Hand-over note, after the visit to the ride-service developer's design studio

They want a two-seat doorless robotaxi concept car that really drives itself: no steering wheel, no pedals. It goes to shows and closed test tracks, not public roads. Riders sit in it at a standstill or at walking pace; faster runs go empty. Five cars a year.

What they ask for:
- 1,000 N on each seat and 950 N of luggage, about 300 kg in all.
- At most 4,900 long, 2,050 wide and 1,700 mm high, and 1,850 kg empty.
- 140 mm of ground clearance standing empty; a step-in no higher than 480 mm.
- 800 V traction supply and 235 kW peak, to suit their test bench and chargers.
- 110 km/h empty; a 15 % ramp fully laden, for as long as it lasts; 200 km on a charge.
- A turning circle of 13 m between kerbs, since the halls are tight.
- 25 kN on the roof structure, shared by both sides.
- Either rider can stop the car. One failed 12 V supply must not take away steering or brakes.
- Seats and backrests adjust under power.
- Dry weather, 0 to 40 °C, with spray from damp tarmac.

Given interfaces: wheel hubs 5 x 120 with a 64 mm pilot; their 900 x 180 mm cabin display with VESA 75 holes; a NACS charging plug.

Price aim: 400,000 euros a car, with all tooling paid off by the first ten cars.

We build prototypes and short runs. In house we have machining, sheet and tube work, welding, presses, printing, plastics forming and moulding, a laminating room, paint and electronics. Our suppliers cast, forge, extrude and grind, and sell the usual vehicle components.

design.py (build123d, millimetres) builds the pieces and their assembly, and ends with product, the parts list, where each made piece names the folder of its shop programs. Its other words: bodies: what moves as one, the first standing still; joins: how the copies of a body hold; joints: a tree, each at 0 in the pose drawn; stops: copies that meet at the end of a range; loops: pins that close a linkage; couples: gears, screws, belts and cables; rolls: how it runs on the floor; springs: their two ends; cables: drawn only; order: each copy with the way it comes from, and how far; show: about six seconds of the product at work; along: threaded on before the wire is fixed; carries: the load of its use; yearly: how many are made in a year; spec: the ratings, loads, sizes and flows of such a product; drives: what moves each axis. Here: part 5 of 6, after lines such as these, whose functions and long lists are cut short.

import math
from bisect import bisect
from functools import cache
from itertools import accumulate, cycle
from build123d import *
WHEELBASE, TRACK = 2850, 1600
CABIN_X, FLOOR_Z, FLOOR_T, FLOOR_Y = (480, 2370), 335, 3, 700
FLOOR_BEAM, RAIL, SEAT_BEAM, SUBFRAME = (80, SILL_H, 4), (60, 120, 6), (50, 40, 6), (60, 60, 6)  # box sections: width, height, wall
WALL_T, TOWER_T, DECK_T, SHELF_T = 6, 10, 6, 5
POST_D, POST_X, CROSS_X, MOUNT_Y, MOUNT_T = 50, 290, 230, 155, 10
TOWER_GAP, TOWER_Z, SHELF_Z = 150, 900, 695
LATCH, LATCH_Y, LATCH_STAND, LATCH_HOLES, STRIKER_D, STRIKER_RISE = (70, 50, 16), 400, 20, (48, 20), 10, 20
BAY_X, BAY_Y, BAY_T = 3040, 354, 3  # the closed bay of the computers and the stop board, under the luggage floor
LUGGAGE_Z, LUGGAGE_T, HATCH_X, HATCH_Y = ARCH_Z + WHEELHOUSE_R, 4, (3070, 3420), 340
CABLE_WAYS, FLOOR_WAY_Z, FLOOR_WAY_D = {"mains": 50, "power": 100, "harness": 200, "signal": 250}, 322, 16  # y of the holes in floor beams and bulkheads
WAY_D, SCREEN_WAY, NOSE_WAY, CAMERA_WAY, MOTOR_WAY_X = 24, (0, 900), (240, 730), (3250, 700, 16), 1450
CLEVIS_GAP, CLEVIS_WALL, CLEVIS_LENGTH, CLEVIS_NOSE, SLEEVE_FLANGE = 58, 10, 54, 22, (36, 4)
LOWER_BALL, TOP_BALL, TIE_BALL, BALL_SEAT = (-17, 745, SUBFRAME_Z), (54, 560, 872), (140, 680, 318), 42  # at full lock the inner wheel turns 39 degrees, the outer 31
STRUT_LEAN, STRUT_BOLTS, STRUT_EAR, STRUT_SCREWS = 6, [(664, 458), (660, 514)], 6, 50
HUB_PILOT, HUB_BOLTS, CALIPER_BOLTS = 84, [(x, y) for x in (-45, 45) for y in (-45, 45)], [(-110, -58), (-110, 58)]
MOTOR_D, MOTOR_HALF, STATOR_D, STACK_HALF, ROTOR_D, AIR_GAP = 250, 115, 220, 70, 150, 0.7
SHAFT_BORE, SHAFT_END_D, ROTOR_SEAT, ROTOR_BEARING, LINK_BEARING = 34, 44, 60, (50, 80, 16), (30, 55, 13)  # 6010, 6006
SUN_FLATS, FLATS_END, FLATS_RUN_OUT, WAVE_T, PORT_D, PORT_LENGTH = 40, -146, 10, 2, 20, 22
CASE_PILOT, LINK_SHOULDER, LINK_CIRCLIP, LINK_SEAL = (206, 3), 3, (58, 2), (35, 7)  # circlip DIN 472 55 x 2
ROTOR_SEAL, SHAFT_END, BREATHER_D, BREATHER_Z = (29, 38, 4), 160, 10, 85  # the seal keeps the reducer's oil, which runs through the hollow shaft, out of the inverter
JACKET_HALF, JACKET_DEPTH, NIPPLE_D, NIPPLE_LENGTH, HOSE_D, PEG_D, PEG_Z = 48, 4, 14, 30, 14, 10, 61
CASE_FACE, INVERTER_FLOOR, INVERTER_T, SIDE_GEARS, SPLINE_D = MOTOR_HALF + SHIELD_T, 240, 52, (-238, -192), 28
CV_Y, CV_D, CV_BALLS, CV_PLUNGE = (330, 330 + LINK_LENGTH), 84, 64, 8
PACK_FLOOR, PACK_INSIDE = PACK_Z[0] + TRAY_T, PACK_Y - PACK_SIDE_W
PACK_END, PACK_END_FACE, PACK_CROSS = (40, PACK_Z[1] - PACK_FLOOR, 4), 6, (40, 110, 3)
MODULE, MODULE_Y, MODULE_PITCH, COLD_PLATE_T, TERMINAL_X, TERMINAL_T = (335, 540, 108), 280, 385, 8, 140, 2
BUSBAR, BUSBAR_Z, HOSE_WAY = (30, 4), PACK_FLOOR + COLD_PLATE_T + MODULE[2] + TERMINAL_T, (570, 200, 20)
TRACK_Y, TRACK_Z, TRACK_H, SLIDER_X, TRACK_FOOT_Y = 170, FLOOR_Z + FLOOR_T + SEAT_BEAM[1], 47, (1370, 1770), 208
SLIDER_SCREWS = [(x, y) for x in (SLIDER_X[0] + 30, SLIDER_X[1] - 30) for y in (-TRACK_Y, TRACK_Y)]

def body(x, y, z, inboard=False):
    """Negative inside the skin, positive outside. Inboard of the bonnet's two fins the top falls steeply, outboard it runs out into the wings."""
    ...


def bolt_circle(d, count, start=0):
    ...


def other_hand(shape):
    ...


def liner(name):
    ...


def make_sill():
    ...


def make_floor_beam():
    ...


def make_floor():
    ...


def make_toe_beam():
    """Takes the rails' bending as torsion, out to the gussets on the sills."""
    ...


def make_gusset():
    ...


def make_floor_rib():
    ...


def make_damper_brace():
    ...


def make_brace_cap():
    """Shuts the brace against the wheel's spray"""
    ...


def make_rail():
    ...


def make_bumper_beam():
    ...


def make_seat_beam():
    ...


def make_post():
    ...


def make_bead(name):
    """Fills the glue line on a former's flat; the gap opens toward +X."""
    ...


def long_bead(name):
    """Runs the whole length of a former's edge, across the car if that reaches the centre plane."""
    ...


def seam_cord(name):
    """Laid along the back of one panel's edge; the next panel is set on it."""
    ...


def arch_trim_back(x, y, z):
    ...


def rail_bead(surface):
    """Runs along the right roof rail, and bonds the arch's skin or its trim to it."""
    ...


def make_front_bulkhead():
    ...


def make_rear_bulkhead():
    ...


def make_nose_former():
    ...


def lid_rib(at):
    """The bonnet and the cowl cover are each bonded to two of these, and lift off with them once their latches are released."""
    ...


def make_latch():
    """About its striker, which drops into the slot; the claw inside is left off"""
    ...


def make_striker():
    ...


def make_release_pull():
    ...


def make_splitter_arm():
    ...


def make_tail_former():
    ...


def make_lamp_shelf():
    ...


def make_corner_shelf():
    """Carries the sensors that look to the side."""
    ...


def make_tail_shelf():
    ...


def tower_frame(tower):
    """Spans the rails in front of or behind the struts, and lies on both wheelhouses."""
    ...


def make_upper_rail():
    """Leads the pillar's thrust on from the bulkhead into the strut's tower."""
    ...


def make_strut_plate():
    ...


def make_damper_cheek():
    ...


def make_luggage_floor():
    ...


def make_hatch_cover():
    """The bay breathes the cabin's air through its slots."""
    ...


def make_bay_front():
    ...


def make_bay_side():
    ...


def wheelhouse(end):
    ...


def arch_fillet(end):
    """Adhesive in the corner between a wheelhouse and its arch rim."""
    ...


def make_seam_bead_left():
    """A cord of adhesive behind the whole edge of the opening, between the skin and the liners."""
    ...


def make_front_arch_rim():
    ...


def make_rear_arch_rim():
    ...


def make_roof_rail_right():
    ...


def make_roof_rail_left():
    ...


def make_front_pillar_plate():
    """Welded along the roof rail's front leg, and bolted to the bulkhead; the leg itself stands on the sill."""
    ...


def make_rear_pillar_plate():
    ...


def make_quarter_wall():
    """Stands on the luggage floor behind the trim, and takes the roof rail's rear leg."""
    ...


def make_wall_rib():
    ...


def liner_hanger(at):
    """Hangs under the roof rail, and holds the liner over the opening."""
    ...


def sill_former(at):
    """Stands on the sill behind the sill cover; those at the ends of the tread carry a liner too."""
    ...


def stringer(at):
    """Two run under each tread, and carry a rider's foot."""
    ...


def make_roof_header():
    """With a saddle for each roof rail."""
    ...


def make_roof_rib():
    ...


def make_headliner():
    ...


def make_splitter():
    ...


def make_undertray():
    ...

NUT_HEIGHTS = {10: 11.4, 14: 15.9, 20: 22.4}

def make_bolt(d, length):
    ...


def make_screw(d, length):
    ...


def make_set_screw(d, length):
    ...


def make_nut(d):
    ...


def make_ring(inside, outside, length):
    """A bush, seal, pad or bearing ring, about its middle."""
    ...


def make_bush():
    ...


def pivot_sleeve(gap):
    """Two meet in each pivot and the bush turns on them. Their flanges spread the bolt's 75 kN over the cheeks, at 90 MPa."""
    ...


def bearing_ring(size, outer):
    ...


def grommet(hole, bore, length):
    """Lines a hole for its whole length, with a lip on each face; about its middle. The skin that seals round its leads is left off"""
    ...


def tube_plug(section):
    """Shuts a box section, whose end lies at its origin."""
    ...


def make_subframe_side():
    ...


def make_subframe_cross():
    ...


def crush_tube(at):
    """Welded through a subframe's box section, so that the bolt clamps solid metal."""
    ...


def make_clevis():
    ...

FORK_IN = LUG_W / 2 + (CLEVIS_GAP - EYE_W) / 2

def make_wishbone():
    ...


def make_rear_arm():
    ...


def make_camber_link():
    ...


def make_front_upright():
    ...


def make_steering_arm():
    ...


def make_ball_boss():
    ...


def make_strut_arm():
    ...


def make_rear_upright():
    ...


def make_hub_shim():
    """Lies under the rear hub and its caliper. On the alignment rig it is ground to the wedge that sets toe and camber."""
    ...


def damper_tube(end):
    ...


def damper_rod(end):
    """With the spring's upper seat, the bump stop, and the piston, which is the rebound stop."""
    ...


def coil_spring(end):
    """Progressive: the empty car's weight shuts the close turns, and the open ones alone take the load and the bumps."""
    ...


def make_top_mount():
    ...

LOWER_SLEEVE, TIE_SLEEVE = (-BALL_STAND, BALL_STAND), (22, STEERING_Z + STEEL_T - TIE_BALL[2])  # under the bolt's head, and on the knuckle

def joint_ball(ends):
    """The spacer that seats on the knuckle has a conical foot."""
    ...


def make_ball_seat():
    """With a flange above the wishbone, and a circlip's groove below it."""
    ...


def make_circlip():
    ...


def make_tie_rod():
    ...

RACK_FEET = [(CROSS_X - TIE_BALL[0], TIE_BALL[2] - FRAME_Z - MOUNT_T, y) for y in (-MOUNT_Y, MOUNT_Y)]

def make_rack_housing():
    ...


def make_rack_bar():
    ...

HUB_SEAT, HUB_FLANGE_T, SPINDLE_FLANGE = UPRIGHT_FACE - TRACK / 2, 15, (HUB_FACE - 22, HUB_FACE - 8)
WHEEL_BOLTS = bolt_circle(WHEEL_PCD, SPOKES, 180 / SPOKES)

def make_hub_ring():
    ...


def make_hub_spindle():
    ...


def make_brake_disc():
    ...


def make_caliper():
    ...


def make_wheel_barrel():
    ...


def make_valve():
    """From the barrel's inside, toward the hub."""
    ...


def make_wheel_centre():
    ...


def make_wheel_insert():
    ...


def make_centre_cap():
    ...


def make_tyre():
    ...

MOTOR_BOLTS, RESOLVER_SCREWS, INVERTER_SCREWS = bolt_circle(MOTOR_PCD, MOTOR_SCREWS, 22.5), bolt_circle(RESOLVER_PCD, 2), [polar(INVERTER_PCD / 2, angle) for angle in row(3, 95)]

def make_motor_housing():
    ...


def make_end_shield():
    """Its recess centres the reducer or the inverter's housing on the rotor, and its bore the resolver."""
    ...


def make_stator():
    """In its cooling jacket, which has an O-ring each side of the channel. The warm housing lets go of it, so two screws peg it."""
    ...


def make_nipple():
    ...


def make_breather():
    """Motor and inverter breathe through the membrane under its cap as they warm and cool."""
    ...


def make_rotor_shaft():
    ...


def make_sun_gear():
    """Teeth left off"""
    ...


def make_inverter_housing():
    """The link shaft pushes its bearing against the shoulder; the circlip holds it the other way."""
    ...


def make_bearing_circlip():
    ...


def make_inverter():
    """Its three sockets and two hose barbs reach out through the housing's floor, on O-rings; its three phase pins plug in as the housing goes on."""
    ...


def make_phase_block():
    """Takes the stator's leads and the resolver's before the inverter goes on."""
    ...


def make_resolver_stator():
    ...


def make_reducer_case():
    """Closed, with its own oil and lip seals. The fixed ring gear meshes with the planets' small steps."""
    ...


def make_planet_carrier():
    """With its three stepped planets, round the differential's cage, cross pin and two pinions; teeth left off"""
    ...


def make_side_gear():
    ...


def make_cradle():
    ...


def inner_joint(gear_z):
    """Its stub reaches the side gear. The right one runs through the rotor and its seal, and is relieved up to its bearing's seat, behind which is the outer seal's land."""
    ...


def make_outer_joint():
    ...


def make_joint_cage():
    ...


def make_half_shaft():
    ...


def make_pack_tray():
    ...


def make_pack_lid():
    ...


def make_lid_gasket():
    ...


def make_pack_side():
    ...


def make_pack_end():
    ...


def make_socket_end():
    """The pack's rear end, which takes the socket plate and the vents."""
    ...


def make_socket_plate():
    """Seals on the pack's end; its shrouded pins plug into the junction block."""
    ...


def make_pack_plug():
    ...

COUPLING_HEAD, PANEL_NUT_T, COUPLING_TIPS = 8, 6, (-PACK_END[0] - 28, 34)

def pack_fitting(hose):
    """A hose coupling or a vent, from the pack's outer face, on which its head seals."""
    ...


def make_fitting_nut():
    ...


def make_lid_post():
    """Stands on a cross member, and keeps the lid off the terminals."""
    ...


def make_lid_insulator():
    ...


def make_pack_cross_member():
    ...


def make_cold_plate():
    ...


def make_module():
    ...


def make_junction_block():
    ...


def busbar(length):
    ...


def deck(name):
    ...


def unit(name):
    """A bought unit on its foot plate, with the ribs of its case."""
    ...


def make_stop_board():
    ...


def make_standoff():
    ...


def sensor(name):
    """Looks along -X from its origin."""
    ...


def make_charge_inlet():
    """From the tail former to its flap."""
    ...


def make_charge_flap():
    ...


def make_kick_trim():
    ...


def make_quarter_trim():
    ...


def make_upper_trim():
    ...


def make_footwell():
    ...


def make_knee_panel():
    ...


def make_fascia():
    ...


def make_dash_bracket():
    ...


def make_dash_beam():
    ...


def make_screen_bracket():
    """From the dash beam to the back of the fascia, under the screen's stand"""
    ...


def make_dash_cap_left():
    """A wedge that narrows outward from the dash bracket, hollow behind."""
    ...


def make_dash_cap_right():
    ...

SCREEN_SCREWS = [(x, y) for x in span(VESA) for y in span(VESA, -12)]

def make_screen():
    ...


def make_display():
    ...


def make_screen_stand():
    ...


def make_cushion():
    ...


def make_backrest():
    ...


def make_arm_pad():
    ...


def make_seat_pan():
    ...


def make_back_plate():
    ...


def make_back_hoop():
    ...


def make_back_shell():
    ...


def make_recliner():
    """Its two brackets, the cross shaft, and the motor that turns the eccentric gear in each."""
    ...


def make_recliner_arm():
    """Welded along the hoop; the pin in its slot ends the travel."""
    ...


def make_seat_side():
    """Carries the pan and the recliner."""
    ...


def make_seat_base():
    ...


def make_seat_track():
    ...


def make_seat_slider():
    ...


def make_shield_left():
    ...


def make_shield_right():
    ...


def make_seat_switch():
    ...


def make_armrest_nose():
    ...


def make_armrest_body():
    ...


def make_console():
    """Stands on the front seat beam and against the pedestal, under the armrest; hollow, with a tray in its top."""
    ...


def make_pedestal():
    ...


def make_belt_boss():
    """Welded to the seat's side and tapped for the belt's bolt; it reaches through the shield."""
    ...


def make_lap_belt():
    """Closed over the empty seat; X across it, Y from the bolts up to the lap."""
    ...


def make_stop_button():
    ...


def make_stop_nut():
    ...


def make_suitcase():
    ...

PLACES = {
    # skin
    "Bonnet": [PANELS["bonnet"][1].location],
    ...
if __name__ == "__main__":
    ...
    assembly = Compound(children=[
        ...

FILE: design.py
        *[at * other_hand(liner("front")) for at in PLACES["Front liner right"]],  # Front liner right
        *[at * liner("head") for at in PLACES["Head liner left"]],  # Head liner left
        *[at * other_hand(liner("head")) for at in PLACES["Head liner right"]],  # Head liner right
        *[at * liner("rear") for at in PLACES["Rear liner left"]],  # Rear liner left
        *[at * other_hand(liner("rear")) for at in PLACES["Rear liner right"]],  # Rear liner right
        *[at * liner("tread") for at in PLACES["Tread liner left"]],  # Tread liner left
        *[at * other_hand(liner("tread")) for at in PLACES["Tread liner right"]],  # Tread liner right
        *[at * make_front_arch_rim() for at in PLACES["Front arch rim"]],  # Front arch rim
        *[at * make_rear_arch_rim() for at in PLACES["Rear arch rim"]],  # Rear arch rim
        *[at * make_splitter() for at in PLACES["Splitter"]],  # Splitter
        *[at * make_undertray() for at in PLACES["Undertray"]],  # Undertray
        *[at * make_bolt(8, 45) for at in PLACES["Splitter bolt"]],  # Splitter bolt
        *[at * arch_fillet("front") for at in PLACES["Front arch fillet"]],  # Front arch fillet
        *[at * arch_fillet("rear") for at in PLACES["Rear arch fillet"]],  # Rear arch fillet
        *[at * long_bead("Front bonnet") for at in PLACES["Front bonnet bead"]],  # Front bonnet bead
        *[at * long_bead("Rear bonnet") for at in PLACES["Rear bonnet bead"]],  # Rear bonnet bead
        *[at * long_bead("Front cowl") for at in PLACES["Front cowl bead"]],  # Front cowl bead
        *[at * long_bead("Rear cowl") for at in PLACES["Rear cowl bead"]],  # Rear cowl bead
        *[at * long_bead("cowl") for at in PLACES["Dash bead"]],  # Dash bead
        *[at * long_bead("header") for at in PLACES["Header bead"]],  # Header bead
        *[at * long_bead("luggage back") for at in PLACES["Luggage bead"]],  # Luggage bead
        *[at * long_bead("tail shelf") for at in PLACES["Tail shelf bead"]],  # Tail shelf bead
        *[at * long_bead("hem") for at in PLACES["Hem bead"]],  # Hem bead
        *[at * other_hand(long_bead("nose side")) for at in PLACES["Nose bead left"]],  # Nose bead left
        *[at * long_bead("nose side") for at in PLACES["Nose bead right"]],  # Nose bead right
        *[at * other_hand(long_bead("Inner stringer")) for at in PLACES["Inner tread bead left"]],  # Inner tread bead left
        *[at * long_bead("Inner stringer") for at in PLACES["Inner tread bead right"]],  # Inner tread bead right
        *[at * other_hand(long_bead("Outer stringer")) for at in PLACES["Outer tread bead left"]],  # Outer tread bead left
        *[at * long_bead("Outer stringer") for at in PLACES["Outer tread bead right"]],  # Outer tread bead right
        *[at * other_hand(rail_bead(body)) for at in PLACES["Rail bead left"]],  # Rail bead left
        *[at * rail_bead(body) for at in PLACES["Rail bead right"]],  # Rail bead right
        *[at * other_hand(rail_bead(arch_trim_back)) for at in PLACES["Trim bead left"]],  # Trim bead left
        *[at * rail_bead(arch_trim_back) for at in PLACES["Trim bead right"]],  # Trim bead right
        *[at * seam_cord("lens") for at in PLACES["Lens cord left"]],  # Lens cord left
        *[at * other_hand(seam_cord("lens")) for at in PLACES["Lens cord right"]],  # Lens cord right
        *[at * seam_cord("brow") for at in PLACES["Brow cord left"]],  # Brow cord left
        *[at * other_hand(seam_cord("brow")) for at in PLACES["Brow cord right"]],  # Brow cord right
        *[at * seam_cord("nose") for at in PLACES["Nose cord left"]],  # Nose cord left
        *[at * other_hand(seam_cord("nose")) for at in PLACES["Nose cord right"]],  # Nose cord right
        *[at * seam_cord("roof") for at in PLACES["Roof cord left"]],  # Roof cord left
        *[at * other_hand(seam_cord("roof")) for at in PLACES["Roof cord right"]],  # Roof cord right
        *[at * seam_cord("tail") for at in PLACES["Tail cord left"]],  # Tail cord left
        *[at * other_hand(seam_cord("tail")) for at in PLACES["Tail cord right"]],  # Tail cord right
        *[at * seam_cord("upper band") for at in PLACES["Upper band cord"]],  # Upper band cord
        *[at * seam_cord("lower band") for at in PLACES["Lower band cord"]],  # Lower band cord
        *[at * make_seam_bead_left() for at in PLACES["Seam bead left"]],  # Seam bead left
        *[at * other_hand(make_seam_bead_left()) for at in PLACES["Seam bead right"]],  # Seam bead right
        *[at * make_bead("Flat bead") for at in PLACES["Flat bead"]],  # Flat bead
        *[at * make_bead("Tapered bead") for at in PLACES["Tapered bead"]],  # Tapered bead
        *[at * make_bead("Wedge bead") for at in PLACES["Wedge bead"]],  # Wedge bead
        *[at * make_bead("Fillet bead") for at in PLACES["Fillet bead"]],  # Fillet bead
        *[at * make_sill() for at in PLACES["Sill"]],  # Sill
        *[at * make_floor_beam() for at in PLACES["Floor beam"]],  # Floor beam
        *[at * make_floor() for at in PLACES["Floor"]],  # Floor
        *[at * make_seat_beam() for at in PLACES["Seat beam"]],  # Seat beam
        *[at * make_front_bulkhead() for at in PLACES["Front bulkhead"]],  # Front bulkhead
        *[at * make_rear_bulkhead() for at in PLACES["Rear bulkhead"]],  # Rear bulkhead
        *[at * make_toe_beam() for at in PLACES["Toe beam"]],  # Toe beam
        *[at * make_gusset() for at in PLACES["Gusset"]],  # Gusset
        *[at * make_floor_rib() for at in PLACES["Floor rib"]],  # Floor rib
        *[at * make_damper_brace() for at in PLACES["Damper brace"]],  # Damper brace
        *[at * make_brace_cap() for at in PLACES["Brace cap"]],  # Brace cap
        *[at * make_splitter_arm() for at in PLACES["Splitter arm"]],  # Splitter arm
        *[at * lid_rib("Front bonnet") for at in PLACES["Front bonnet rib"]],  # Front bonnet rib
        *[at * lid_rib("Rear bonnet") for at in PLACES["Rear bonnet rib"]],  # Rear bonnet rib
        *[at * lid_rib("Front cowl") for at in PLACES["Front cowl rib"]],  # Front cowl rib
        *[at * lid_rib("Rear cowl") for at in PLACES["Rear cowl rib"]],  # Rear cowl rib
        *[at * make_latch() for at in PLACES["Latch"]],  # Latch
        *[at * make_striker() for at in PLACES["Striker"]],  # Striker
        *[at * make_screw(5, 12) for at in PLACES["Latch screw"]],  # Latch screw
        *[at * make_release_pull() for at in PLACES["Release pull"]],  # Release pull
        *[at * make_rail() for at in PLACES["Rail"]],  # Rail
        *[at * make_post() for at in PLACES["Post"]],  # Post
        *[at * make_nose_former() for at in PLACES["Nose former"]],  # Nose former
        *[at * make_tail_former() for at in PLACES["Tail former"]],  # Tail former
        *[at * make_bumper_beam() for at in PLACES["Bumper beam"]],  # Bumper beam
        *[at * make_lamp_shelf() for at in PLACES["Lamp shelf"]],  # Lamp shelf
        *[at * make_corner_shelf() for at in PLACES["Corner shelf"]],  # Corner shelf
        *[at * make_tail_shelf() for at in PLACES["Tail shelf"]],  # Tail shelf
        *[at * tower_frame("Front") for at in PLACES["Front tower frame"]],  # Front tower frame
        *[at * tower_frame("Rear") for at in PLACES["Rear tower frame"]],  # Rear tower frame
        *[at * make_upper_rail() for at in PLACES["Upper rail"]],  # Upper rail
        *[at * make_strut_plate() for at in PLACES["Strut plate"]],  # Strut plate
        *[at * make_damper_cheek() for at in PLACES["Damper cheek"]],  # Damper cheek
        *[at * make_luggage_floor() for at in PLACES["Luggage floor"]],  # Luggage floor
        *[at * make_bay_front() for at in PLACES["Bay front"]],  # Bay front
        *[at * make_bay_side() for at in PLACES["Bay side"]],  # Bay side
        *[at * make_quarter_wall() for at in PLACES["Quarter wall"]],  # Quarter wall
        *[at * make_wall_rib() for at in PLACES["Wall rib"]],  # Wall rib
        *[at * wheelhouse("front") for at in PLACES["Front wheelhouse"]],  # Front wheelhouse
        *[at * wheelhouse("rear") for at in PLACES["Rear wheelhouse"]],  # Rear wheelhouse
        *[at * make_roof_rail_left() for at in PLACES["Roof rail left"]],  # Roof rail left
        *[at * make_roof_rail_right() for at in PLACES["Roof rail right"]],  # Roof rail right
        *[at * make_front_pillar_plate() for at in PLACES["Front pillar plate"]],  # Front pillar plate
        *[at * make_rear_pillar_plate() for at in PLACES["Rear pillar plate"]],  # Rear pillar plate
        *[at * make_bolt(10, 30) for at in PLACES["Pillar bolt"]],  # Pillar bolt
        *[at * make_nut(10) for at in PLACES["Pillar nut"]],  # Pillar nut
        *[at * liner_hanger("Front") for at in PLACES["Front liner hanger"]],  # Front liner hanger
        *[at * liner_hanger("Middle") for at in PLACES["Middle liner hanger"]],  # Middle liner hanger
        *[at * liner_hanger("Rear") for at in PLACES["Rear liner hanger"]],  # Rear liner hanger
        *[at * sill_former("Front") for at in PLACES["Front sill former"]],  # Front sill former
        *[at * sill_former("Tread") for at in PLACES["Tread sill former"]],  # Tread sill former
        *[at * sill_former("Rear") for at in PLACES["Rear sill former"]],  # Rear sill former
        *[at * stringer("Inner") for at in PLACES["Inner stringer"]],  # Inner stringer
        *[at * stringer("Outer") for at in PLACES["Outer stringer"]],  # Outer stringer
        *[at * make_roof_header() for at in PLACES["Roof header"]],  # Roof header
        *[at * make_roof_rib() for at in PLACES["Roof rib"]],  # Roof rib
        *[at * deck("front") for at in PLACES["Front deck"]],  # Front deck
        *[at * deck("cowl") for at in PLACES["Cowl deck"]],  # Cowl deck
        *[at * deck("rear") for at in PLACES["Rear deck"]],  # Rear deck
        *[at * make_clevis() for at in PLACES["Link clevis"]],  # Link clevis
        *[at * make_subframe_side() for at in PLACES["Subframe side"]],  # Subframe side
        *[at * make_subframe_cross() for at in PLACES["Subframe cross"]],  # Subframe cross
        *[at * make_clevis() for at in PLACES["Arm clevis"]],  # Arm clevis

        *[at * crush_tube("Post") for at in PLACES["Post tube"]],  # Post tube
        *[at * crush_tube("Mount") for at in PLACES["Mount tube"]],  # Mount tube
        *[at * make_bolt(14, 90) for at in PLACES["Subframe bolt"]],  # Subframe bolt
        *[at * make_wishbone() for at in PLACES["Wishbone"]],  # Wishbone
        *[at * make_rear_arm() for at in PLACES["Rear arm"]],  # Rear arm
        *[at * make_clevis() for at in PLACES["Damper clevis"]],  # Damper clevis
        *[at * make_camber_link() for at in PLACES["Camber link"]],  # Camber link
        *[at * make_bush() for at in PLACES["Arm bush"]],  # Arm bush
        *[at * make_bush() for at in PLACES["Link bush"]],  # Link bush
        *[at * make_bush() for at in PLACES["Upright bush"]],  # Upright bush
        *[at * pivot_sleeve(CLEVIS_GAP) for at in PLACES["Pivot sleeve"]],  # Pivot sleeve
        *[at * make_bolt(14, 100) for at in PLACES["Pivot bolt"]],  # Pivot bolt
        *[at * make_nut(14) for at in PLACES["Pivot nut"]],  # Pivot nut
        *[at * pivot_sleeve(CLEVIS_GAP) for at in PLACES["Damper sleeve"]],  # Damper sleeve
        *[at * make_bolt(14, 100) for at in PLACES["Damper bolt"]],  # Damper bolt
        *[at * make_nut(14) for at in PLACES["Damper nut"]],  # Damper nut
        *[at * pivot_sleeve(2 * FORK_IN) for at in PLACES["Fork sleeve"]],  # Fork sleeve
        *[at * make_bolt(14, 220) for at in PLACES["Fork bolt"]],  # Fork bolt
        *[at * make_nut(14) for at in PLACES["Fork nut"]],  # Fork nut
        *[at * pivot_sleeve(CLEVIS_GAP) for at in PLACES["Link sleeve"]],  # Link sleeve
        *[at * make_bolt(14, 120) for at in PLACES["Link bolt"]],  # Link bolt
        *[at * make_nut(14) for at in PLACES["Link nut"]],  # Link nut
        *[at * make_front_upright() for at in PLACES["Front upright"]],  # Front upright
        *[at * make_steering_arm() for at in PLACES["Steering arm"]],  # Steering arm
        *[at * make_ball_boss() for at in PLACES["Ball boss"]],  # Ball boss
        *[at * make_strut_arm() for at in PLACES["Strut arm"]],  # Strut arm
        *[at * make_rear_upright() for at in PLACES["Rear upright"]],  # Rear upright
        *[at * make_hub_shim() for at in PLACES["Hub shim"]],  # Hub shim
        *[at * damper_tube("front") for at in PLACES["Strut tube"]],  # Strut tube
        *[at * damper_rod("front") for at in PLACES["Strut rod"]],  # Strut rod
        *[at * coil_spring("front") for at in PLACES["Strut spring"]],  # Strut spring
        *[at * make_top_mount() for at in PLACES["Top mount"]],  # Top mount
        *[at * make_screw(8, 25) for at in PLACES["Top mount screw"]],  # Top mount screw
        *[at * make_bolt(14, 55) for at in PLACES["Strut bolt"]],  # Strut bolt
        *[at * make_nut(14) for at in PLACES["Strut nut"]],  # Strut nut
        *[at * damper_tube("rear") for at in PLACES["Damper tube"]],  # Damper tube
        *[at * damper_rod("rear") for at in PLACES["Damper rod"]],  # Damper rod
        *[at * coil_spring("rear") for at in PLACES["Damper spring"]],  # Damper spring
        *[at * make_ball_seat() for at in PLACES["Ball seat"]],  # Ball seat
        *[at * make_circlip() for at in PLACES["Circlip"]],  # Circlip
        *[at * joint_ball(LOWER_SLEEVE) for at in PLACES["Lower ball"]],  # Lower ball
        *[at * make_bolt(14, 80) for at in PLACES["Lower ball bolt"]],  # Lower ball bolt
        *[at * make_rack_housing() for at in PLACES["Rack housing"]],  # Rack housing
        *[at * make_rack_bar() for at in PLACES["Rack bar"]],  # Rack bar
        *[at * make_tie_rod() for at in PLACES["Tie rod"]],  # Tie rod
        *[at * joint_ball(TIE_SLEEVE) for at in PLACES["Tie rod ball"]],  # Tie rod ball
        *[at * make_bolt(14, 70) for at in PLACES["Tie rod bolt"]],  # Tie rod bolt
        *[at * make_ring(12.5, 44, MOUNT_T) for at in PLACES["Mount pad"]],  # Mount pad
        *[at * make_bolt(12, 90) for at in PLACES["Rack bolt"]],  # Rack bolt
        *[at * make_bolt(10, 90) for at in PLACES["Cradle bolt"]],  # Cradle bolt
        *[at * make_hub_ring() for at in PLACES["Hub ring"]],  # Hub ring
        *[at * make_hub_spindle() for at in PLACES["Hub spindle"]],  # Hub spindle
        *[at * make_brake_disc() for at in PLACES["Brake disc"]],  # Brake disc
        *[at * make_caliper() for at in PLACES["Front caliper"]],  # Front caliper
        *[at * make_caliper() for at in PLACES["Rear caliper"]],  # Rear caliper
        *[at * make_bolt(12, 35) for at in PLACES["Front hub bolt"]],  # Front hub bolt
        *[at * make_bolt(12, 35) for at in PLACES["Front caliper bolt"]],  # Front caliper bolt
        *[at * make_bolt(12, 55) for at in PLACES["Rear hub bolt"]],  # Rear hub bolt
        *[at * make_bolt(12, 55) for at in PLACES["Rear caliper bolt"]],  # Rear caliper bolt
        *[at * make_wheel_barrel() for at in PLACES["Wheel barrel"]],  # Wheel barrel
        *[at * make_wheel_centre() for at in PLACES["Wheel centre"]],  # Wheel centre
        *[at * make_wheel_insert() for at in PLACES["Wheel insert"]],  # Wheel insert
        *[at * make_centre_cap() for at in PLACES["Centre cap"]],  # Centre cap
        *[at * make_tyre() for at in PLACES["Tyre"]],  # Tyre
        *[at * make_valve() for at in PLACES["Valve"]],  # Valve
        *[at * make_bolt(14, 45) for at in PLACES["Wheel bolt"]],  # Wheel bolt
        *[at * make_motor_housing() for at in PLACES["Motor housing"]],  # Motor housing
        *[at * make_end_shield() for at in PLACES["End shield"]],  # End shield
        *[at * make_stator() for at in PLACES["Stator"]],  # Stator
        *[at * make_ring(ROTOR_SEAT - 0.09, ROTOR_D, 2 * STACK_HALF) for at in PLACES["Rotor"]],  # Rotor
        *[at * make_rotor_shaft() for at in PLACES["Rotor shaft"]],  # Rotor shaft
        *[at * make_ring(ROTOR_SEAL[0] + 0.02, ROTOR_SEAL[1] + 0.1, ROTOR_SEAL[2]) for at in PLACES["Rotor seal"]],  # Rotor seal
        *[at * bearing_ring(ROTOR_BEARING, outer=True) for at in PLACES["Rotor bearing outer"]],  # Rotor bearing outer
        *[at * bearing_ring(LINK_BEARING, outer=True) for at in PLACES["Link bearing outer"]],  # Link bearing outer
        *[at * bearing_ring(ROTOR_BEARING, outer=False) for at in PLACES["Rotor bearing inner"]],  # Rotor bearing inner
        *[at * bearing_ring(LINK_BEARING, outer=False) for at in PLACES["Link bearing inner"]],  # Link bearing inner
        *[at * make_ring(71, 79, WAVE_T) for at in PLACES["Wave washer"]],  # Wave washer
        *[at * make_set_screw(PEG_D, 20) for at in PLACES["Stator peg"]],  # Stator peg
        *[at * make_nipple() for at in PLACES["Hose nipple"]],  # Hose nipple
        *[at * make_breather() for at in PLACES["Breather"]],  # Breather
        *[at * make_ring(LINK_SEAL[0] + 0.02, LINK_BEARING[1] + 0.1, LINK_SEAL[1]) for at in PLACES["Shaft seal"]],  # Shaft seal
        *[at * make_bearing_circlip() for at in PLACES["Bearing circlip"]],  # Bearing circlip
        *[at * make_reducer_case() for at in PLACES["Reducer case"]],  # Reducer case
        *[at * make_sun_gear() for at in PLACES["Sun gear"]],  # Sun gear
        *[at * make_planet_carrier() for at in PLACES["Planet carrier"]],  # Planet carrier
        *[at * make_side_gear() for at in PLACES["Side gear"]],  # Side gear
        *[at * make_inverter_housing() for at in PLACES["Inverter housing"]],  # Inverter housing
        *[at * make_inverter() for at in PLACES["Inverter"]],  # Inverter
        *[at * make_screw(6, 40) for at in PLACES["Inverter screw"]],  # Inverter screw
        *[at * make_phase_block() for at in PLACES["Phase block"]],  # Phase block
        *[at * make_resolver_stator() for at in PLACES["Resolver stator"]],  # Resolver stator
        *[at * make_ring(SHAFT_END_D - 0.04, 59, 12) for at in PLACES["Resolver rotor"]],  # Resolver rotor
        *[at * make_screw(5, 12) for at in PLACES["Resolver screw"]],  # Resolver screw
        *[at * make_cradle() for at in PLACES["Cradle"]],  # Cradle
        *[at * make_screw(8, 70) for at in PLACES["Motor screw"]],  # Motor screw
        *[at * inner_joint(SIDE_GEARS[0]) for at in PLACES["Inner joint left"]],  # Inner joint left
        *[at * inner_joint(SIDE_GEARS[1]) for at in PLACES["Inner joint right"]],  # Inner joint right
        *[at * make_joint_cage() for at in PLACES["Inner cage"]],  # Inner cage
        *[at * make_half_shaft() for at in PLACES["Half shaft"]],  # Half shaft
        *[at * make_joint_cage() for at in PLACES["Outer cage"]],  # Outer cage
        *[at * make_outer_joint() for at in PLACES["Outer joint"]],  # Outer joint
        *[at * make_nut(20) for at in PLACES["Hub nut"]],  # Hub nut
        *[at * make_pack_tray() for at in PLACES["Pack tray"]],  # Pack tray
        *[at * make_pack_side() for at in PLACES["Pack side"]],  # Pack side
        *[at * make_pack_end() for at in PLACES["Pack end"]],  # Pack end
        *[at * make_socket_end() for at in PLACES["Socket end"]],  # Socket end
        *[at * make_pack_cross_member() for at in PLACES["Pack cross member"]],  # Pack cross member
        *[at * make_lid_post() for at in PLACES["Lid post"]],  # Lid post
        *[at * make_cold_plate() for at in PLACES["Cold plate"]],  # Cold plate
        *[at * make_module() for at in PLACES["Module"]],  # Module
        *[at * make_screw(6, 25) for at in PLACES["Module screw"]],  # Module screw
        *[at * make_junction_block() for at in PLACES["Junction block"]],  # Junction block
        *[at * busbar(MODULE_PITCH - 2 * TERMINAL_X) for at in PLACES["Busbar"]],  # Busbar
        *[at * busbar(2 * MODULE_Y) for at in PLACES["Cross busbar"]],  # Cross busbar
        *[at * make_screw(8, 12) for at in PLACES["Terminal screw"]],  # Terminal screw
        *[at * make_socket_plate() for at in PLACES["Socket plate"]],  # Socket plate
        *[at * make_pack_plug() for at in PLACES["Pack plug"]],  # Pack plug
        *[at * make_screw(5, 16) for at in PLACES["Socket screw"]],  # Socket screw
        *[at * pack_fitting(hose=True) for at in PLACES["Hose coupling"]],  # Hose coupling
        *[at * pack_fitting(hose=False) for at in PLACES["Pack vent"]],  # Pack vent
        *[at * make_fitting_nut() for at in PLACES["Fitting nut"]],  # Fitting nut
        *[at * make_lid_gasket() for at in PLACES["Lid gasket"]],  # Lid gasket
        *[at * make_pack_lid() for at in PLACES["Pack lid"]],  # Pack lid
        *[at * make_lid_insulator() for at in PLACES["Lid insulator"]],  # Lid insulator
        *[at * make_screw(6, 12) for at in PLACES["Lid screw"]],  # Lid screw
        *[at * make_bolt(10, 25) for at in PLACES["Pack bolt"]],  # Pack bolt
        *[at * unit("Charger") for at in PLACES["Charger"]],  # Charger
        *[at * unit("Battery 12 V") for at in PLACES["Battery 12 V"]],  # Battery 12 V
        *[at * unit("Zone controller") for at in PLACES["Zone controller"]],  # Zone controller
        *[at * unit("Radiator") for at in PLACES["Radiator"]],  # Radiator
        *[at * unit("Heat pump") for at in PLACES["Heat pump"]],  # Heat pump
        *[at * unit("Air unit") for at in PLACES["Air unit"]],  # Air unit
        *[at * unit("Brake actuator") for at in PLACES["Brake actuator"]],  # Brake actuator
        *[at * unit("Computer") for at in PLACES["Computer"]],  # Computer
        *[at * make_charge_inlet() for at in PLACES["Charge inlet"]],  # Charge inlet
        *[at * make_charge_flap() for at in PLACES["Charge flap"]],  # Charge flap
        *[at * make_screw(5, 12) for at in PLACES["Unit screw"]],  # Unit screw
        *[at * make_stop_board() for at in PLACES["Stop board"]],  # Stop board
        *[at * make_standoff() for at in PLACES["Board spacer"]],  # Board spacer
        *[at * make_screw(3, 16) for at in PLACES["Board screw"]],  # Board screw
        *[at * sensor("Lidar") for at in PLACES["Lidar"]],  # Lidar
        *[at * sensor("Radar") for at in PLACES["Radar"]],  # Radar
        *[at * sensor("Camera") for at in PLACES["Camera"]],  # Camera
        *[at * sensor("Lamp") for at in PLACES["Lamp"]],  # Lamp
        *[at * make_screw(4, 10) for at in PLACES["Sensor screw"]],  # Sensor screw
        *[at * sensor("Camera") for at in PLACES["Rear camera"]],  # Rear camera
        *[at * grommet(FLOOR_WAY_D, 14, FLOOR_BEAM[0] + WALL_T) for at in PLACES["Harness grommet"]],  # Harness grommet
        *[at * grommet(HOSE_WAY[2], 14, PACK_END[0]) for at in PLACES["Hose grommet"]],  # Hose grommet
        *[at * grommet(WAY_D, 20, WALL_T) for at in PLACES["Wall grommet"]],  # Wall grommet
        *[at * grommet(WAY_D, 20, FLOOR_T) for at in PLACES["Floor grommet"]],  # Floor grommet
        *[at * grommet(WAY_D, 20, BAY_T) for at in PLACES["Bay grommet"]],  # Bay grommet
        *[at * grommet(CAMERA_WAY[2], 6, LUGGAGE_T) for at in PLACES["Luggage grommet"]],  # Luggage grommet
        *[at * tube_plug(RAIL) for at in PLACES["Bumper plug"]],  # Bumper plug
        *[at * tube_plug(SUBFRAME) for at in PLACES["Subframe plug"]],  # Subframe plug
        *[at * make_hatch_cover() for at in PLACES["Hatch cover"]],  # Hatch cover
        *[at * make_screw(4, 8) for at in PLACES["Hatch screw"]],  # Hatch screw
        *[at * make_kick_trim() for at in PLACES["Kick trim"]],  # Kick trim
        *[at * make_quarter_trim() for at in PLACES["Quarter trim"]],  # Quarter trim
        *[at * make_upper_trim() for at in PLACES["Upper trim"]],  # Upper trim
        *[at * make_headliner() for at in PLACES["Headliner"]],  # Headliner
        *[at * make_footwell() for at in PLACES["Footwell"]],  # Footwell
        *[at * make_dash_bracket() for at in PLACES["Dash bracket"]],  # Dash bracket
        *[at * make_dash_beam() for at in PLACES["Dash beam"]],  # Dash beam
        *[at * make_screen_bracket() for at in PLACES["Screen bracket"]],  # Screen bracket
        *[at * make_knee_panel() for at in PLACES["Knee panel"]],  # Knee panel
        *[at * make_fascia() for at in PLACES["Fascia"]],  # Fascia
        *[at * make_dash_cap_left() for at in PLACES["Dash cap left"]],  # Dash cap left
        *[at * make_dash_cap_right() for at in PLACES["Dash cap right"]],  # Dash cap right
        *[at * make_screen_stand() for at in PLACES["Screen stand"]],  # Screen stand
        *[at * make_screen() for at in PLACES["Screen"]],  # Screen
        *[at * make_display() for at in PLACES["Display"]],  # Display
        *[at * make_screw(4, 12) for at in PLACES["Screen screw"]],  # Screen screw
        *[at * make_seat_track() for at in PLACES["Seat track"]],  # Seat track
        *[at * make_seat_slider() for at in PLACES["Seat slider"]],  # Seat slider
        *[at * make_screw(8, 16) for at in PLACES["Track screw"]],  # Track screw
        *[at * make_seat_base() for at in PLACES["Seat base"]],  # Seat base
        *[at * make_screw(8, 20) for at in PLACES["Seat screw"]],  # Seat screw
        *[at * make_seat_side() for at in PLACES["Seat side"]],  # Seat side
        *[at * make_seat_pan() for at in PLACES["Seat pan"]],  # Seat pan
        *[at * make_recliner() for at in PLACES["Recliner"]],  # Recliner
        *[at * make_recliner_arm() for at in PLACES["Recliner arm"]],  # Recliner arm
        *[at * make_screw(8, 16) for at in PLACES["Recliner screw"]],  # Recliner screw
        *[at * make_back_hoop() for at in PLACES["Back hoop"]],  # Back hoop
        *[at * make_back_plate() for at in PLACES["Back plate"]],  # Back plate
        *[at * make_back_shell() for at in PLACES["Back shell"]],  # Back shell
        *[at * make_cushion() for at in PLACES["Cushion"]],  # Cushion
        *[at * make_backrest() for at in PLACES["Backrest"]],  # Backrest
        *[at * make_shield_left() for at in PLACES["Shield left"]],  # Shield left
        *[at * make_shield_right() for at in PLACES["Shield right"]],  # Shield right
        *[at * make_seat_switch() for at in PLACES["Seat switch"]],  # Seat switch
        *[at * make_pedestal() for at in PLACES["Pedestal"]],  # Pedestal
        *[at * make_console() for at in PLACES["Console"]],  # Console
        *[at * make_armrest_body() for at in PLACES["Armrest body"]],  # Armrest body
        *[at * make_armrest_nose() for at in PLACES["Armrest nose"]],  # Armrest nose
        *[at * make_arm_pad() for at in PLACES["Arm pad"]],  # Arm pad
        *[at * make_stop_button() for at in PLACES["Stop button"]],  # Stop button
        *[at * make_stop_nut() for at in PLACES["Button nut"]],  # Button nut
        *[at * make_belt_boss() for at in PLACES["Belt boss"]],  # Belt boss
        *[at * make_lap_belt() for at in PLACES["Lap belt"]],  # Lap belt
        *[at * make_bolt(10, 20) for at in PLACES["Belt bolt"]],  # Belt bolt
        *[at * make_suitcase() for at in PLACES["Suitcase"]],  # Suitcase
    ])


# ---------------------------------------------------------------- the product
ALLOY, SHEET, STEEL = "aluminium 6061-T6", "aluminium 5052-H32", "structural steel S355"
SILVER, WHITE, CREAM, GREY, MID, DARK, BLACK, BARE = "#a9a49e paint", "#f1eee6 paint", "#ece7dc plastic", "#b9b7b3 paint", "#77777a paint", "dark grey paint", "black paint", "aluminium"
STRUT_UNIT = "MacPherson strut with progressive coil spring 36 to 54 N/mm, 295 free, bump stop and top mount"
DAMPER_UNIT = "coil-over damper with progressive spring 88 to 168 N/mm, 325 free, and bump stop"
BALL_UNIT, HUB_UNIT = "spherical bearing 14 x 42 with hardened spacers", "sealed double-row wheel hub unit 5 x 120 with speed ring"
RACK_UNIT = "steer-by-wire rack with ball screw, two 12 V 600 W motors, angle sensor and tie rods"
MOTOR_UNIT, RESOLVER_UNIT = "frameless permanent-magnet motor 800 V 235 kW 350 N m with cooling jacket", "resolver 44 x 88"
REDUCER_UNIT, SHAFT_UNIT = "stepped-planet reducer 9:1 (teeth 36, 45 and 15, 96) with differential and oil cooler", "half shaft with two constant-velocity joints, the inner one plunging 8 each way"
SCREEN_UNIT, TRACK_UNIT = "touch screen 36 inch 12 V 40 W with cabin camera", "seat track actuator with 12 V 60 W motor, self-locking"
SOCKET_UNIT = "battery connector 1000 V 400 A, IP67: six power plugs, a signal plug and a service disconnect, all latched and interlocked"
RECLINER_UNIT = "seat recliner with 12 V 40 W motor and two self-locking eccentric gears"
LATCH_UNIT, INLET_UNIT = "rotary panel latch with striker bolt M8, released by cable", "charge inlet NACS 1000 V 400 A with interlock and powered flap"
STUB_END = TRACK / 2 - CV_Y[1] + SPINDLE_FLANGE[0] + 6
SIDES = ("left", "right")


def made(material, finish, folder=None):
    return {"folder": folder, "material": material, "finish": finish}


def bought(what, material, finish, grams, threads=()):
    return {"bought": what, "material": material, "finish": finish, "grams": grams} | ({"threads": threads} if threads else {})


def adhesive(grams):
    return bought("polyurethane adhesive resin, laid from a cartridge", "rubber", "black rubber", grams)


def thread(d, start, end, pitch=None, male=False):
    return {"male": male, "d": d, "pitch": pitch or {4: 0.7, 6: 1, 8: 1.25, 10: 1.5, 12: 1.75, 14: 2, 20: 2.5}[d], "from": list(start), "to": list(end)}


def tapped(d, points, z, depth, pitch=None):
    return [thread(d, (x, y, z), (x, y, z + depth), pitch) for x, y in points]


def flange_bolt(d, length):
    return bought(f"hexagon flange bolt EN 1665 M{d} x {length}, 10.9, with locking patch", "steel", "zinc steel", round(0.0062 * d * d * (length + 2.5 * d)), [thread(d, (0, 0, 0), (0, 0, -length), male=True)])


def lock_nut(d):
    return bought(f"prevailing-torque flange nut EN 1667 M{d}, 10", "steel", "zinc steel", round(0.012 * d ** 3), [thread(d, (0, 0, 0), (0, 0, NUT_HEIGHTS[d]))])


# Every socket screw goes in with thread-locking compound, which also seals those in the pack's case; the drive unit's flanges get liquid sealant.
# Neither is drawn, nor are the hose clips and the small plugs at the cables' ends
FITTING_THREAD = [thread(HOSE_WAY[2], (0, 0, -PACK_END[0] + 2), (0, 0, -PACK_END[0] - PANEL_NUT_T - 2), 1.5, male=True)]
CALIPER_THREADS = tapped(12, CALIPER_BOLTS, HUB_SEAT, HUB_FLANGE_T)

PIECES = {
    # skin
    "Bonnet": made(SHEET, SILVER),
    "Nose": made(SHEET, SILVER),
    "Roof": made(SHEET, SILVER),
    "Tail": made(SHEET, SILVER),
    "Dash top": made(SHEET, WHITE),
    "Cowl cover": made(SHEET, WHITE),
    "Wing left": made(SHEET, SILVER),
    "Wing right": made(SHEET, SILVER),
    "Roof arch left": made(SHEET, SILVER),
    "Roof arch right": made(SHEET, SILVER),
    "Quarter left": made(SHEET, SILVER),
    "Quarter right": made(SHEET, SILVER),
    "Sill cover left": made(SHEET, SILVER),
    "Sill cover right": made(SHEET, SILVER),
    "Lamp lens left": made("PC", "#3a3836 plastic"),
    "Lamp lens right": made("PC", "#3a3836 plastic"),
    "Tail lens": made("PC", "#5a1418 plastic"),
    "Arch trim left": made(SHEET, WHITE),
    "Arch trim right": made(SHEET, WHITE),
    "Front liner left": made(SHEET, WHITE),
    "Front liner right": made(SHEET, WHITE),
    "Head liner left": made(SHEET, WHITE),
    "Head liner right": made(SHEET, WHITE),
    "Rear liner left": made(SHEET, WHITE),
    "Rear liner right": made(SHEET, WHITE),
    "Tread liner left": made(SHEET, WHITE),
    "Tread liner right": made(SHEET, WHITE),
    "Front arch rim": made("ABS", SILVER),
    "Rear arch rim": made("ABS", SILVER),
    "Splitter": made("ABS", SILVER),
    "Undertray": made(ALLOY, BLACK),
    "Splitter bolt": flange_bolt(8, 45),
    "Front arch fillet": adhesive(200),
    "Rear arch fillet": adhesive(200),
    "Front bonnet bead": adhesive(45),
    "Rear bonnet bead": adhesive(45),
    "Front cowl bead": adhesive(45),
    "Rear cowl bead": adhesive(45),
    "Dash bead": adhesive(60),
    "Header bead": adhesive(55),
    "Luggage bead": adhesive(65),
    "Tail shelf bead": adhesive(50),
    "Hem bead": adhesive(45),
    "Nose bead left": adhesive(35),
    "Nose bead right": adhesive(35),
    "Inner tread bead left": adhesive(50),
    "Inner tread bead right": adhesive(50),
    "Outer tread bead left": adhesive(50),
    "Outer tread bead right": adhesive(50),
    "Rail bead left": adhesive(200),
    "Rail bead right": adhesive(200),
    "Trim bead left": adhesive(200),
    "Trim bead right": adhesive(200),
    "Lens cord left": adhesive(50),
    "Lens cord right": adhesive(50),
    "Brow cord left": adhesive(30),
    "Brow cord right": adhesive(30),
    "Nose cord left": adhesive(10),
    "Nose cord right": adhesive(10),
    "Roof cord left": adhesive(30),
    "Roof cord right": adhesive(30),
    "Tail cord left": adhesive(20),
    "Tail cord right": adhesive(20),
    "Upper band cord": adhesive(60),
    "Lower band cord": adhesive(60),
    "Seam bead left": adhesive(350),
    "Seam bead right": adhesive(350),
    "Flat bead": adhesive(2),
    "Tapered bead": adhesive(2),
    "Wedge bead": adhesive(2),
    "Fillet bead": adhesive(2),
    # frame
    "Sill": made(ALLOY, BLACK),
    "Floor beam": made(ALLOY, BLACK),
    "Floor": made(SHEET, BLACK),
    "Seat beam": made(ALLOY, BLACK),
    "Front bulkhead": made(ALLOY, BLACK),
    "Rear bulkhead": made(ALLOY, BLACK),
    "Toe beam": made(ALLOY, GREY),
    "Gusset": made(ALLOY, GREY),
    "Floor rib": made(ALLOY, BLACK),
    "Damper brace": made(ALLOY, BLACK),
    "Brace cap": made(ALLOY, BLACK),
    "Splitter arm": made(ALLOY, BLACK),
    "Front bonnet rib": made(ALLOY, BLACK),
    "Rear bonnet rib": made(ALLOY, BLACK),
    "Front cowl rib": made(ALLOY, BLACK),
    "Rear cowl rib": made(ALLOY, BLACK),
    "Latch": bought(LATCH_UNIT, "steel", "zinc steel", 150),
    "Striker": bought(LATCH_UNIT, "steel", "zinc steel", 15, [thread(8, (0, 0, LATCH_STAND), (0, 0, LATCH_STAND + WALL_T), male=True)]),
    "Latch screw": {"bought": "ISO4762 M5x12"},
    "Release pull": bought("release pull M8 with Bowden cables", "steel", "zinc steel", 20, [thread(8, (0, 0, 0), (0, 0, -TOWER_T), male=True)]),
    "Rail": made(ALLOY, BLACK),
    "Post": made(ALLOY, BLACK),
    "Nose former": made(ALLOY, BLACK),
    "Tail former": made(ALLOY, BLACK),
    "Bumper beam": made(ALLOY, BLACK),
    "Lamp shelf": made(SHEET, BLACK),
    "Corner shelf": made(SHEET, BLACK),
    "Tail shelf": made(SHEET, BLACK),
    "Front tower frame": made(ALLOY, BLACK),
    "Rear tower frame": made(ALLOY, BLACK),
    "Upper rail": made(ALLOY, BLACK),
    "Strut plate": made(ALLOY, BLACK),
    "Damper cheek": made(ALLOY, BLACK),
    "Luggage floor": made(ALLOY, GREY),
    "Bay front": made(SHEET, BLACK),
    "Bay side": made(SHEET, BLACK),
    "Quarter wall": made(ALLOY, BLACK),
    "Wall rib": made(ALLOY, BLACK),
    "Front wheelhouse": made(SHEET, BLACK),
    "Rear wheelhouse": made(SHEET, BLACK),
    "Roof rail left": made(STEEL, BLACK),
    "Roof rail right": made(STEEL, BLACK),
    "Front pillar plate": made(STEEL, BLACK),
    "Rear pillar plate": made(STEEL, BLACK),
    "Pillar bolt": flange_bolt(10, 30),
    "Pillar nut": lock_nut(10),
    "Front liner hanger": made(STEEL, BLACK),
    "Middle liner hanger": made(STEEL, BLACK),
    "Rear liner hanger": made(STEEL, BLACK),
    "Front sill former": made(ALLOY, BLACK),
    "Tread sill former": made(ALLOY, BLACK),
    "Rear sill former": made(ALLOY, BLACK),
    "Inner stringer": made(ALLOY, BLACK),
    "Outer stringer": made(ALLOY, BLACK),
    "Roof header": made(STEEL, WHITE),
    "Roof rib": made(STEEL, WHITE),
    "Front deck": made(ALLOY, BLACK),
    "Cowl deck": made(ALLOY, BLACK),
    "Rear deck": made(ALLOY, BLACK),
    "Link clevis": made(ALLOY, BLACK, folder="clevis"),
    # subframes and suspension
    "Subframe side": made(ALLOY, BLACK),
    "Subframe cross": made(ALLOY, BLACK),
    "Arm clevis": made(ALLOY, BLACK, folder="clevis"),
    "Post tube": made(ALLOY, BLACK),
    "Mount tube": made(ALLOY, BLACK),
    "Subframe bolt": flange_bolt(14, 90),
    "Wishbone": made(ALLOY, BARE),
    "Rear arm": made(ALLOY, BARE),
    "Damper clevis": made(ALLOY, BLACK, folder="clevis"),
    "Camber link": made(ALLOY, BARE),
    "Arm bush": bought("suspension bush 20 x 25 x 49.5, steel-backed", "steel", "zinc steel", 70),
    "Link bush": bought("suspension bush 20 x 25 x 49.5, steel-backed", "steel", "zinc steel", 70),
    "Upright bush": bought("suspension bush 20 x 25 x 49.5, steel-backed", "steel", "zinc steel", 70),
    "Pivot sleeve": bought("hardened flanged sleeve 14 x 20 x 29", "steel", "zinc steel", 58),
    "Pivot bolt": flange_bolt(14, 100),
    "Pivot nut": lock_nut(14),
    "Damper sleeve": bought("hardened flanged sleeve 14 x 20 x 29", "steel", "zinc steel", 58),
    "Damper bolt": flange_bolt(14, 100),
    "Damper nut": lock_nut(14),
    "Fork sleeve": bought("hardened flanged sleeve 14 x 20 x 67", "steel", "zinc steel", 105),
    "Fork bolt": flange_bolt(14, 220),
    "Fork nut": lock_nut(14),
    "Link sleeve": bought("hardened flanged sleeve 14 x 20 x 29", "steel", "zinc steel", 58),
    "Link bolt": flange_bolt(14, 120),
    "Link nut": lock_nut(14),
    "Front upright": made(STEEL, BLACK),
    "Steering arm": made(STEEL, BLACK),
    "Ball boss": made(STEEL, BLACK),
    "Strut arm": made(STEEL, BLACK),
    "Rear upright": made(ALLOY, BARE),
    "Hub shim": made("stainless steel 304", "steel"),
    "Strut tube": bought(STRUT_UNIT, "steel", BLACK, 3600),
    "Strut rod": bought(STRUT_UNIT, "steel", "chrome", 1400),
    "Strut spring": bought(STRUT_UNIT, "spring steel", BLACK, 2200),
    "Top mount": bought(STRUT_UNIT, "steel", "zinc steel", 1100, tapped(8, bolt_circle(2 * STRUT_SCREWS, 3, 90), TOWER_Z - TOP_BALL[2], -14)),
    "Top mount screw": {"bought": "ISO4762 M8x25"},
    "Strut bolt": flange_bolt(14, 55),
    "Strut nut": lock_nut(14),
    "Damper tube": bought(DAMPER_UNIT, "steel", BLACK, 3200),
    "Damper rod": bought(DAMPER_UNIT, "steel", "chrome", 1400),
    "Damper spring": bought(DAMPER_UNIT, "spring steel", BLACK, 3500),
    "Ball seat": bought(BALL_UNIT, "steel", "steel", 200),
    "Circlip": bought("circlip DIN 471 42 x 1.75", "spring steel", "blackened steel", 7) | {"flexible": True},
    "Lower ball": bought(BALL_UNIT, "steel", "steel", 180),
    "Lower ball bolt": flange_bolt(14, 80),
    # steering
    "Rack housing": bought(RACK_UNIT, "aluminium", BARE, 11000, [thread(12, (x, y, z), (x, y - 30, z)) for x, y, z in RACK_FEET]),
    "Rack bar": bought(RACK_UNIT, "steel", "steel", 3800),
    "Tie rod": bought(RACK_UNIT, "steel", "zinc steel", 700),
    "Tie rod ball": bought(RACK_UNIT, "steel", "steel", 140),
    "Tie rod bolt": flange_bolt(14, 70),
    "Mount pad": bought("rubber mount 12 x 44 x 10 with steel sleeve", "rubber", "black rubber", 30),
    "Rack bolt": flange_bolt(12, 90),
    "Cradle bolt": flange_bolt(10, 90),
    # hubs, brakes and wheels
    "Hub ring": bought(HUB_UNIT, "steel", "steel", 2400, tapped(12, HUB_BOLTS, HUB_SEAT, HUB_FLANGE_T)),
    "Hub spindle": bought(HUB_UNIT, "steel", "steel", 3000, tapped(14, WHEEL_BOLTS, SPINDLE_FLANGE[1], -14, 1.5)),
    "Brake disc": bought("vented brake disc 340 x 28, 5 x 120", "cast iron", "blackened steel", 11500),
    "Front caliper": bought("floating brake caliper with pads", "cast iron", BLACK, 6000, CALIPER_THREADS),
    "Rear caliper": bought("floating brake caliper with pads and 12 V parking motor", "cast iron", BLACK, 6000, CALIPER_THREADS),
    "Front hub bolt": flange_bolt(12, 35),
    "Front caliper bolt": flange_bolt(12, 35),
    "Rear hub bolt": flange_bolt(12, 55),
    "Rear caliper bolt": flange_bolt(12, 55),
    "Wheel barrel": bought("spun wheel barrel 22 x 8.5 J H2, 6061, bored for a weld-in centre", "aluminium", BLACK, 6500),
    "Wheel centre": made(ALLOY, BARE),
    "Wheel insert": made("ABS", "black plastic"),
    "Centre cap": made("PA12", "black plastic"),
    "Tyre": bought("tyre 255/35 R22", "rubber", "black rubber", 13500),
    "Valve": bought("snap-in tyre valve TR413", "rubber EPDM", "black rubber", 10),
    "Wheel bolt": bought("wheel bolt M14 x 1.5 x 45, flat seat, 10.9", "steel", "blackened steel", 70, [thread(14, (0, 0, 0), (0, 0, -45), 1.5, male=True)]),
    # drive unit
    "Motor housing": made(ALLOY, BARE),
    "End shield": made(ALLOY, BARE),
    "Stator": bought(MOTOR_UNIT, "steel", "copper", 21000),
    "Rotor": bought(MOTOR_UNIT, "steel", "steel", 14000),
    "Rotor shaft": made("alloy steel 42CrMo4", "steel"),
    "Rotor seal": bought("radial shaft seal 29 x 38 x 4", "rubber FKM", "black rubber", 4),
    "Rotor bearing outer": bought("ball bearing 6010-2Z/C3, 50 x 80 x 16", "steel", "steel", 130),
    "Link bearing outer": bought("ball bearing 6006-2RS, 30 x 55 x 13", "steel", "steel", 60),
    "Rotor bearing inner": bought("ball bearing 6010-2Z/C3, 50 x 80 x 16", "steel", "steel", 130),
    "Link bearing inner": bought("ball bearing 6006-2RS, 30 x 55 x 13", "steel", "steel", 60),
    "Wave washer": bought("wave spring washer 71 x 79, 3.5 free, 300 N at 2", "spring steel", "blackened steel", 6),
    "Stator peg": {"bought": "ISO4026 M10x20"},
    "Hose nipple": bought("hose nipple M14 for 10 bore, with thread sealant", "brass", "brass", 30, [thread(NIPPLE_D, (0, 0, 0), (0, 0, -14), male=True)]),
    "Breather": bought("screw-in membrane vent M10, IP67, with thread sealant", "stainless steel 304", "steel", 15, [thread(BREATHER_D, (0, 0, 0), (0, 0, -15), male=True)]),
    "Shaft seal": bought("radial shaft seal 35 x 55 x 7", "rubber FKM", "black rubber", 18),
    "Bearing circlip": bought("circlip DIN 472 55 x 2", "spring steel", "blackened steel", 9) | {"flexible": True},
    "Reducer case": bought(REDUCER_UNIT, "aluminium", BARE, 5200),
    "Sun gear": bought(REDUCER_UNIT, "steel", "steel", 200),
    "Planet carrier": bought(REDUCER_UNIT, "steel", "steel", 6000),
    "Side gear": bought(REDUCER_UNIT, "steel", "steel", 500),
    "Inverter housing": made(ALLOY, BARE),
    "Inverter": bought("SiC inverter module 800 V 400 A with gate board, coolant passage and interlocked sockets", "aluminium", "dark grey plastic", 3200, tapped(6, INVERTER_SCREWS, INVERTER_FLOOR, -14)),
    "Inverter screw": {"bought": "ISO4762 M6x40"},
    "Phase block": bought("plug-in terminal block, 3 poles 800 V 400 A and 6 signal contacts, floating sockets", "PA6", "orange plastic", 300),
    "Resolver stator": bought(RESOLVER_UNIT, "steel", "black plastic", 250),
    "Resolver rotor": bought(RESOLVER_UNIT, "steel", "steel", 110),
    "Resolver screw": {"bought": "ISO4762 M5x12"},
    "Cradle": made(ALLOY, BARE),
    "Motor screw": {"bought": "ISO4762 M8x70"},
    "Inner joint left": bought(SHAFT_UNIT, "steel", "steel", 2000),
    "Inner joint right": bought(SHAFT_UNIT, "steel", "steel", 4000),
    "Inner cage": bought(SHAFT_UNIT, "steel", "steel", 300),
    "Half shaft": bought(SHAFT_UNIT, "steel", BLACK, 3000),
    "Outer cage": bought(SHAFT_UNIT, "steel", "steel", 300),
    "Outer joint": bought(SHAFT_UNIT, "steel", "steel", 2000, [thread(20, (0, 0, STUB_END + 26), (0, 0, STUB_END - 1), male=True)]),
    "Hub nut": lock_nut(20),
    # battery
    "Pack tray": made(ALLOY, BLACK),
    "Pack side": made(ALLOY, BLACK),
    "Pack end": made(ALLOY, BLACK),
    "Socket end": made(ALLOY, BLACK),
    "Pack cross member": made(ALLOY, BLACK),
    "Lid post": made(ALLOY, BLACK),
    "Cold plate": bought("brazed battery cold plate 335 x 1100 x 8, filled", "aluminium", BARE, 5500),
    "Module": bought("lithium-ion module 100 V 6.9 kWh with cell monitor, protection and thermistors", "aluminium", BARE, 40000, tapped(8, [(-TERMINAL_X, 0), (TERMINAL_X, 0)], MODULE[2] + TERMINAL_T, -12)),
    "Module screw": {"bought": "ISO4762 M6x25"},
    "Junction block": bought("battery junction block 800 V 400 A with two main and two fast-charge contactors, precharge, pyrotechnic fuse, 50 A charger fuse and battery manager", "PA6", "orange plastic", 9000, tapped(8, [(0, -MODULE_Y), (0, MODULE_Y)], BUSBAR_Z - PACK_FLOOR, -12)),
    "Busbar": made("copper", "orange paint"),
    "Cross busbar": made("copper", "orange paint"),
    "Terminal screw": {"bought": "ISO4762 M8x12"},
    "Socket plate": bought(SOCKET_UNIT, "PA6", "orange plastic", 1400),
    "Pack plug": bought(SOCKET_UNIT, "PA6", "orange plastic", 120),
    "Socket screw": {"bought": "ISO4762 M5x16"},
    "Hose coupling": bought("dry-break bulkhead hose coupling M20 x 1.5 for 10 bore, with O-ring", "brass", "brass", 170, FITTING_THREAD),
    "Pack vent": bought("battery vent M20 x 1.5 with breathing membrane and burst disc, IP67", "brass", "brass", 150, FITTING_THREAD),
    "Fitting nut": bought("panel nut M20 x 1.5", "brass", "brass", 12, [thread(HOSE_WAY[2], (0, 0, 0), (0, 0, PANEL_NUT_T), 1.5)]),
    "Lid gasket": bought("closed-cell EPDM sealing tape 16 x 3", "foam", "black rubber", 45),
    "Pack lid": made(SHEET, BARE),
    "Lid insulator": made("PC", "black plastic"),
    "Lid screw": {"bought": "ISO4762 M6x12"},
    "Pack bolt": flange_bolt(10, 25),
    # equipment
    "Charger": bought("on-board charger 800 V 11 kW with 12 V 250 A converter and power distribution, liquid-cooled", "aluminium", DARK, 18000),
    "Battery 12 V": bought("AGM battery 12 V 50 Ah with fuse box", "aluminium", DARK, 15000),

    "Zone controller": bought("zone controller 12 V 60 A with sensor hub and lamp drivers", "aluminium", DARK, 1200),
    "Radiator": bought("radiator with 12 V 400 W fan, filled", "aluminium", DARK, 12000),
    "Heat pump": bought("heat pump 800 V 5 kW with chiller, header tank and two 12 V coolant pumps", "aluminium", DARK, 19000),
    "Air unit": bought("cabin air unit with 12 V 250 W blower and filter", "aluminium", DARK, 12000),
    "Brake actuator": bought("electrohydraulic brake unit with two independent 12 V halves and a run input", "aluminium", DARK, 8000),
    "Computer": bought("driving computer 12 V 400 W with modem, satellite and inertial receiver, liquid-cooled", "aluminium", DARK, 6000),
    "Charge inlet": bought(INLET_UNIT, "PA6", "black plastic", 1800),
    "Charge flap": bought(INLET_UNIT, "PA6", SILVER, 30),
    "Unit screw": {"bought": "ISO4762 M5x12"},
    "Stop board": made("FR4", "green"),
    "Board spacer": bought("spacer 3.2 x 6 x 8", "brass", "brass", 1),
    "Board screw": {"bought": "ISO4762 M3x16"},
    "Lidar": bought("solid-state lidar 12 V 15 W", "aluminium", "black plastic", 500),
    "Radar": bought("radar 77 GHz 12 V 4 W", "aluminium", "black plastic", 120),
    "Camera": bought("camera 8 MP 12 V 2 W", "aluminium", "black plastic", 60),
    "Lamp": bought("LED lamp module 12 V 10 W", "aluminium", "black plastic", 80),
    "Sensor screw": {"bought": "ISO4762 M4x10"},
    "Rear camera": bought("camera 8 MP 12 V 2 W", "aluminium", "black plastic", 60),
    "Harness grommet": bought("sleeve grommet 16 x 14 x 86", "rubber EPDM", "black rubber", 6),
    "Hose grommet": bought("sleeve grommet 20 x 14 x 40", "rubber EPDM", "black rubber", 5),
    "Wall grommet": bought("membrane grommet 24 x 6", "rubber EPDM", "black rubber", 2),
    "Floor grommet": bought("membrane grommet 24 x 3", "rubber EPDM", "black rubber", 2),
    "Bay grommet": bought("membrane grommet 24 x 3", "rubber EPDM", "black rubber", 2),
    "Luggage grommet": bought("grommet 16 x 6 x 4", "rubber EPDM", "black rubber", 1),
    "Bumper plug": bought("tube plug 60 x 120", "rubber EPDM", "black rubber", 60),
    "Subframe plug": bought("tube plug 60 x 60", "rubber EPDM", "black rubber", 30),
    # cabin
    "Hatch cover": made(SHEET, GREY),
    "Hatch screw": {"bought": "ISO4762 M4x8"},
    "Kick trim": made("ABS", GREY),
    "Quarter trim": made("ABS", GREY),
    "Upper trim": made("ABS", WHITE),
    "Headliner": made("ABS", WHITE),
    "Footwell": made(SHEET, GREY),
    "Dash bracket": made(ALLOY, WHITE),
    "Dash beam": made(ALLOY, BLACK),
    "Screen bracket": made(ALLOY, BLACK),
    "Knee panel": made(SHEET, WHITE),
    "Fascia": made(SHEET, WHITE),
    "Dash cap left": made("PA12", WHITE),
    "Dash cap right": made("PA12", WHITE),
    "Screen stand": made(SHEET, GREY),
    "Screen": bought(SCREEN_UNIT, "aluminium", GREY, 4000, tapped(4, SCREEN_SCREWS, 0, 10)),
    "Display": bought(SCREEN_UNIT, "glass", "#10141c plastic", 400),
    "Screen screw": {"bought": "ISO4762 M4x12"},
    "Seat track": bought(TRACK_UNIT, "steel", BLACK, 4500),
    "Seat slider": bought(TRACK_UNIT, "steel", BLACK, 2500, tapped(8, SLIDER_SCREWS, TRACK_H, -18)),
    "Track screw": {"bought": "ISO4762 M8x16"},
    "Seat base": made(ALLOY, DARK),
    "Seat screw": {"bought": "ISO4762 M8x20"},
    "Seat side": made(ALLOY, WHITE),
    "Seat pan": made(SHEET, DARK),
    "Recliner": bought(RECLINER_UNIT, "steel", BLACK, 3200),
    "Recliner arm": bought(RECLINER_UNIT, "steel", BLACK, 900),
    "Recliner screw": {"bought": "ISO4762 M8x16"},
    "Back hoop": made(STEEL, DARK),
    "Back plate": made(STEEL, WHITE),
    "Back shell": made("ABS", "#77777a plastic"),
    "Cushion": made("foam", CREAM),
    "Backrest": made("foam", CREAM),
    "Shield left": made("ABS", MID),
    "Shield right": made("ABS", MID),
    "Seat switch": bought("seat adjustment switch 12 V", "ABS", "dark grey plastic", 20),
    "Pedestal": made(ALLOY, DARK),
    "Console": made("PA12", DARK),
    "Armrest body": made("PA12", MID),
    "Armrest nose": made("PA12", MID),
    "Arm pad": made("foam", CREAM),
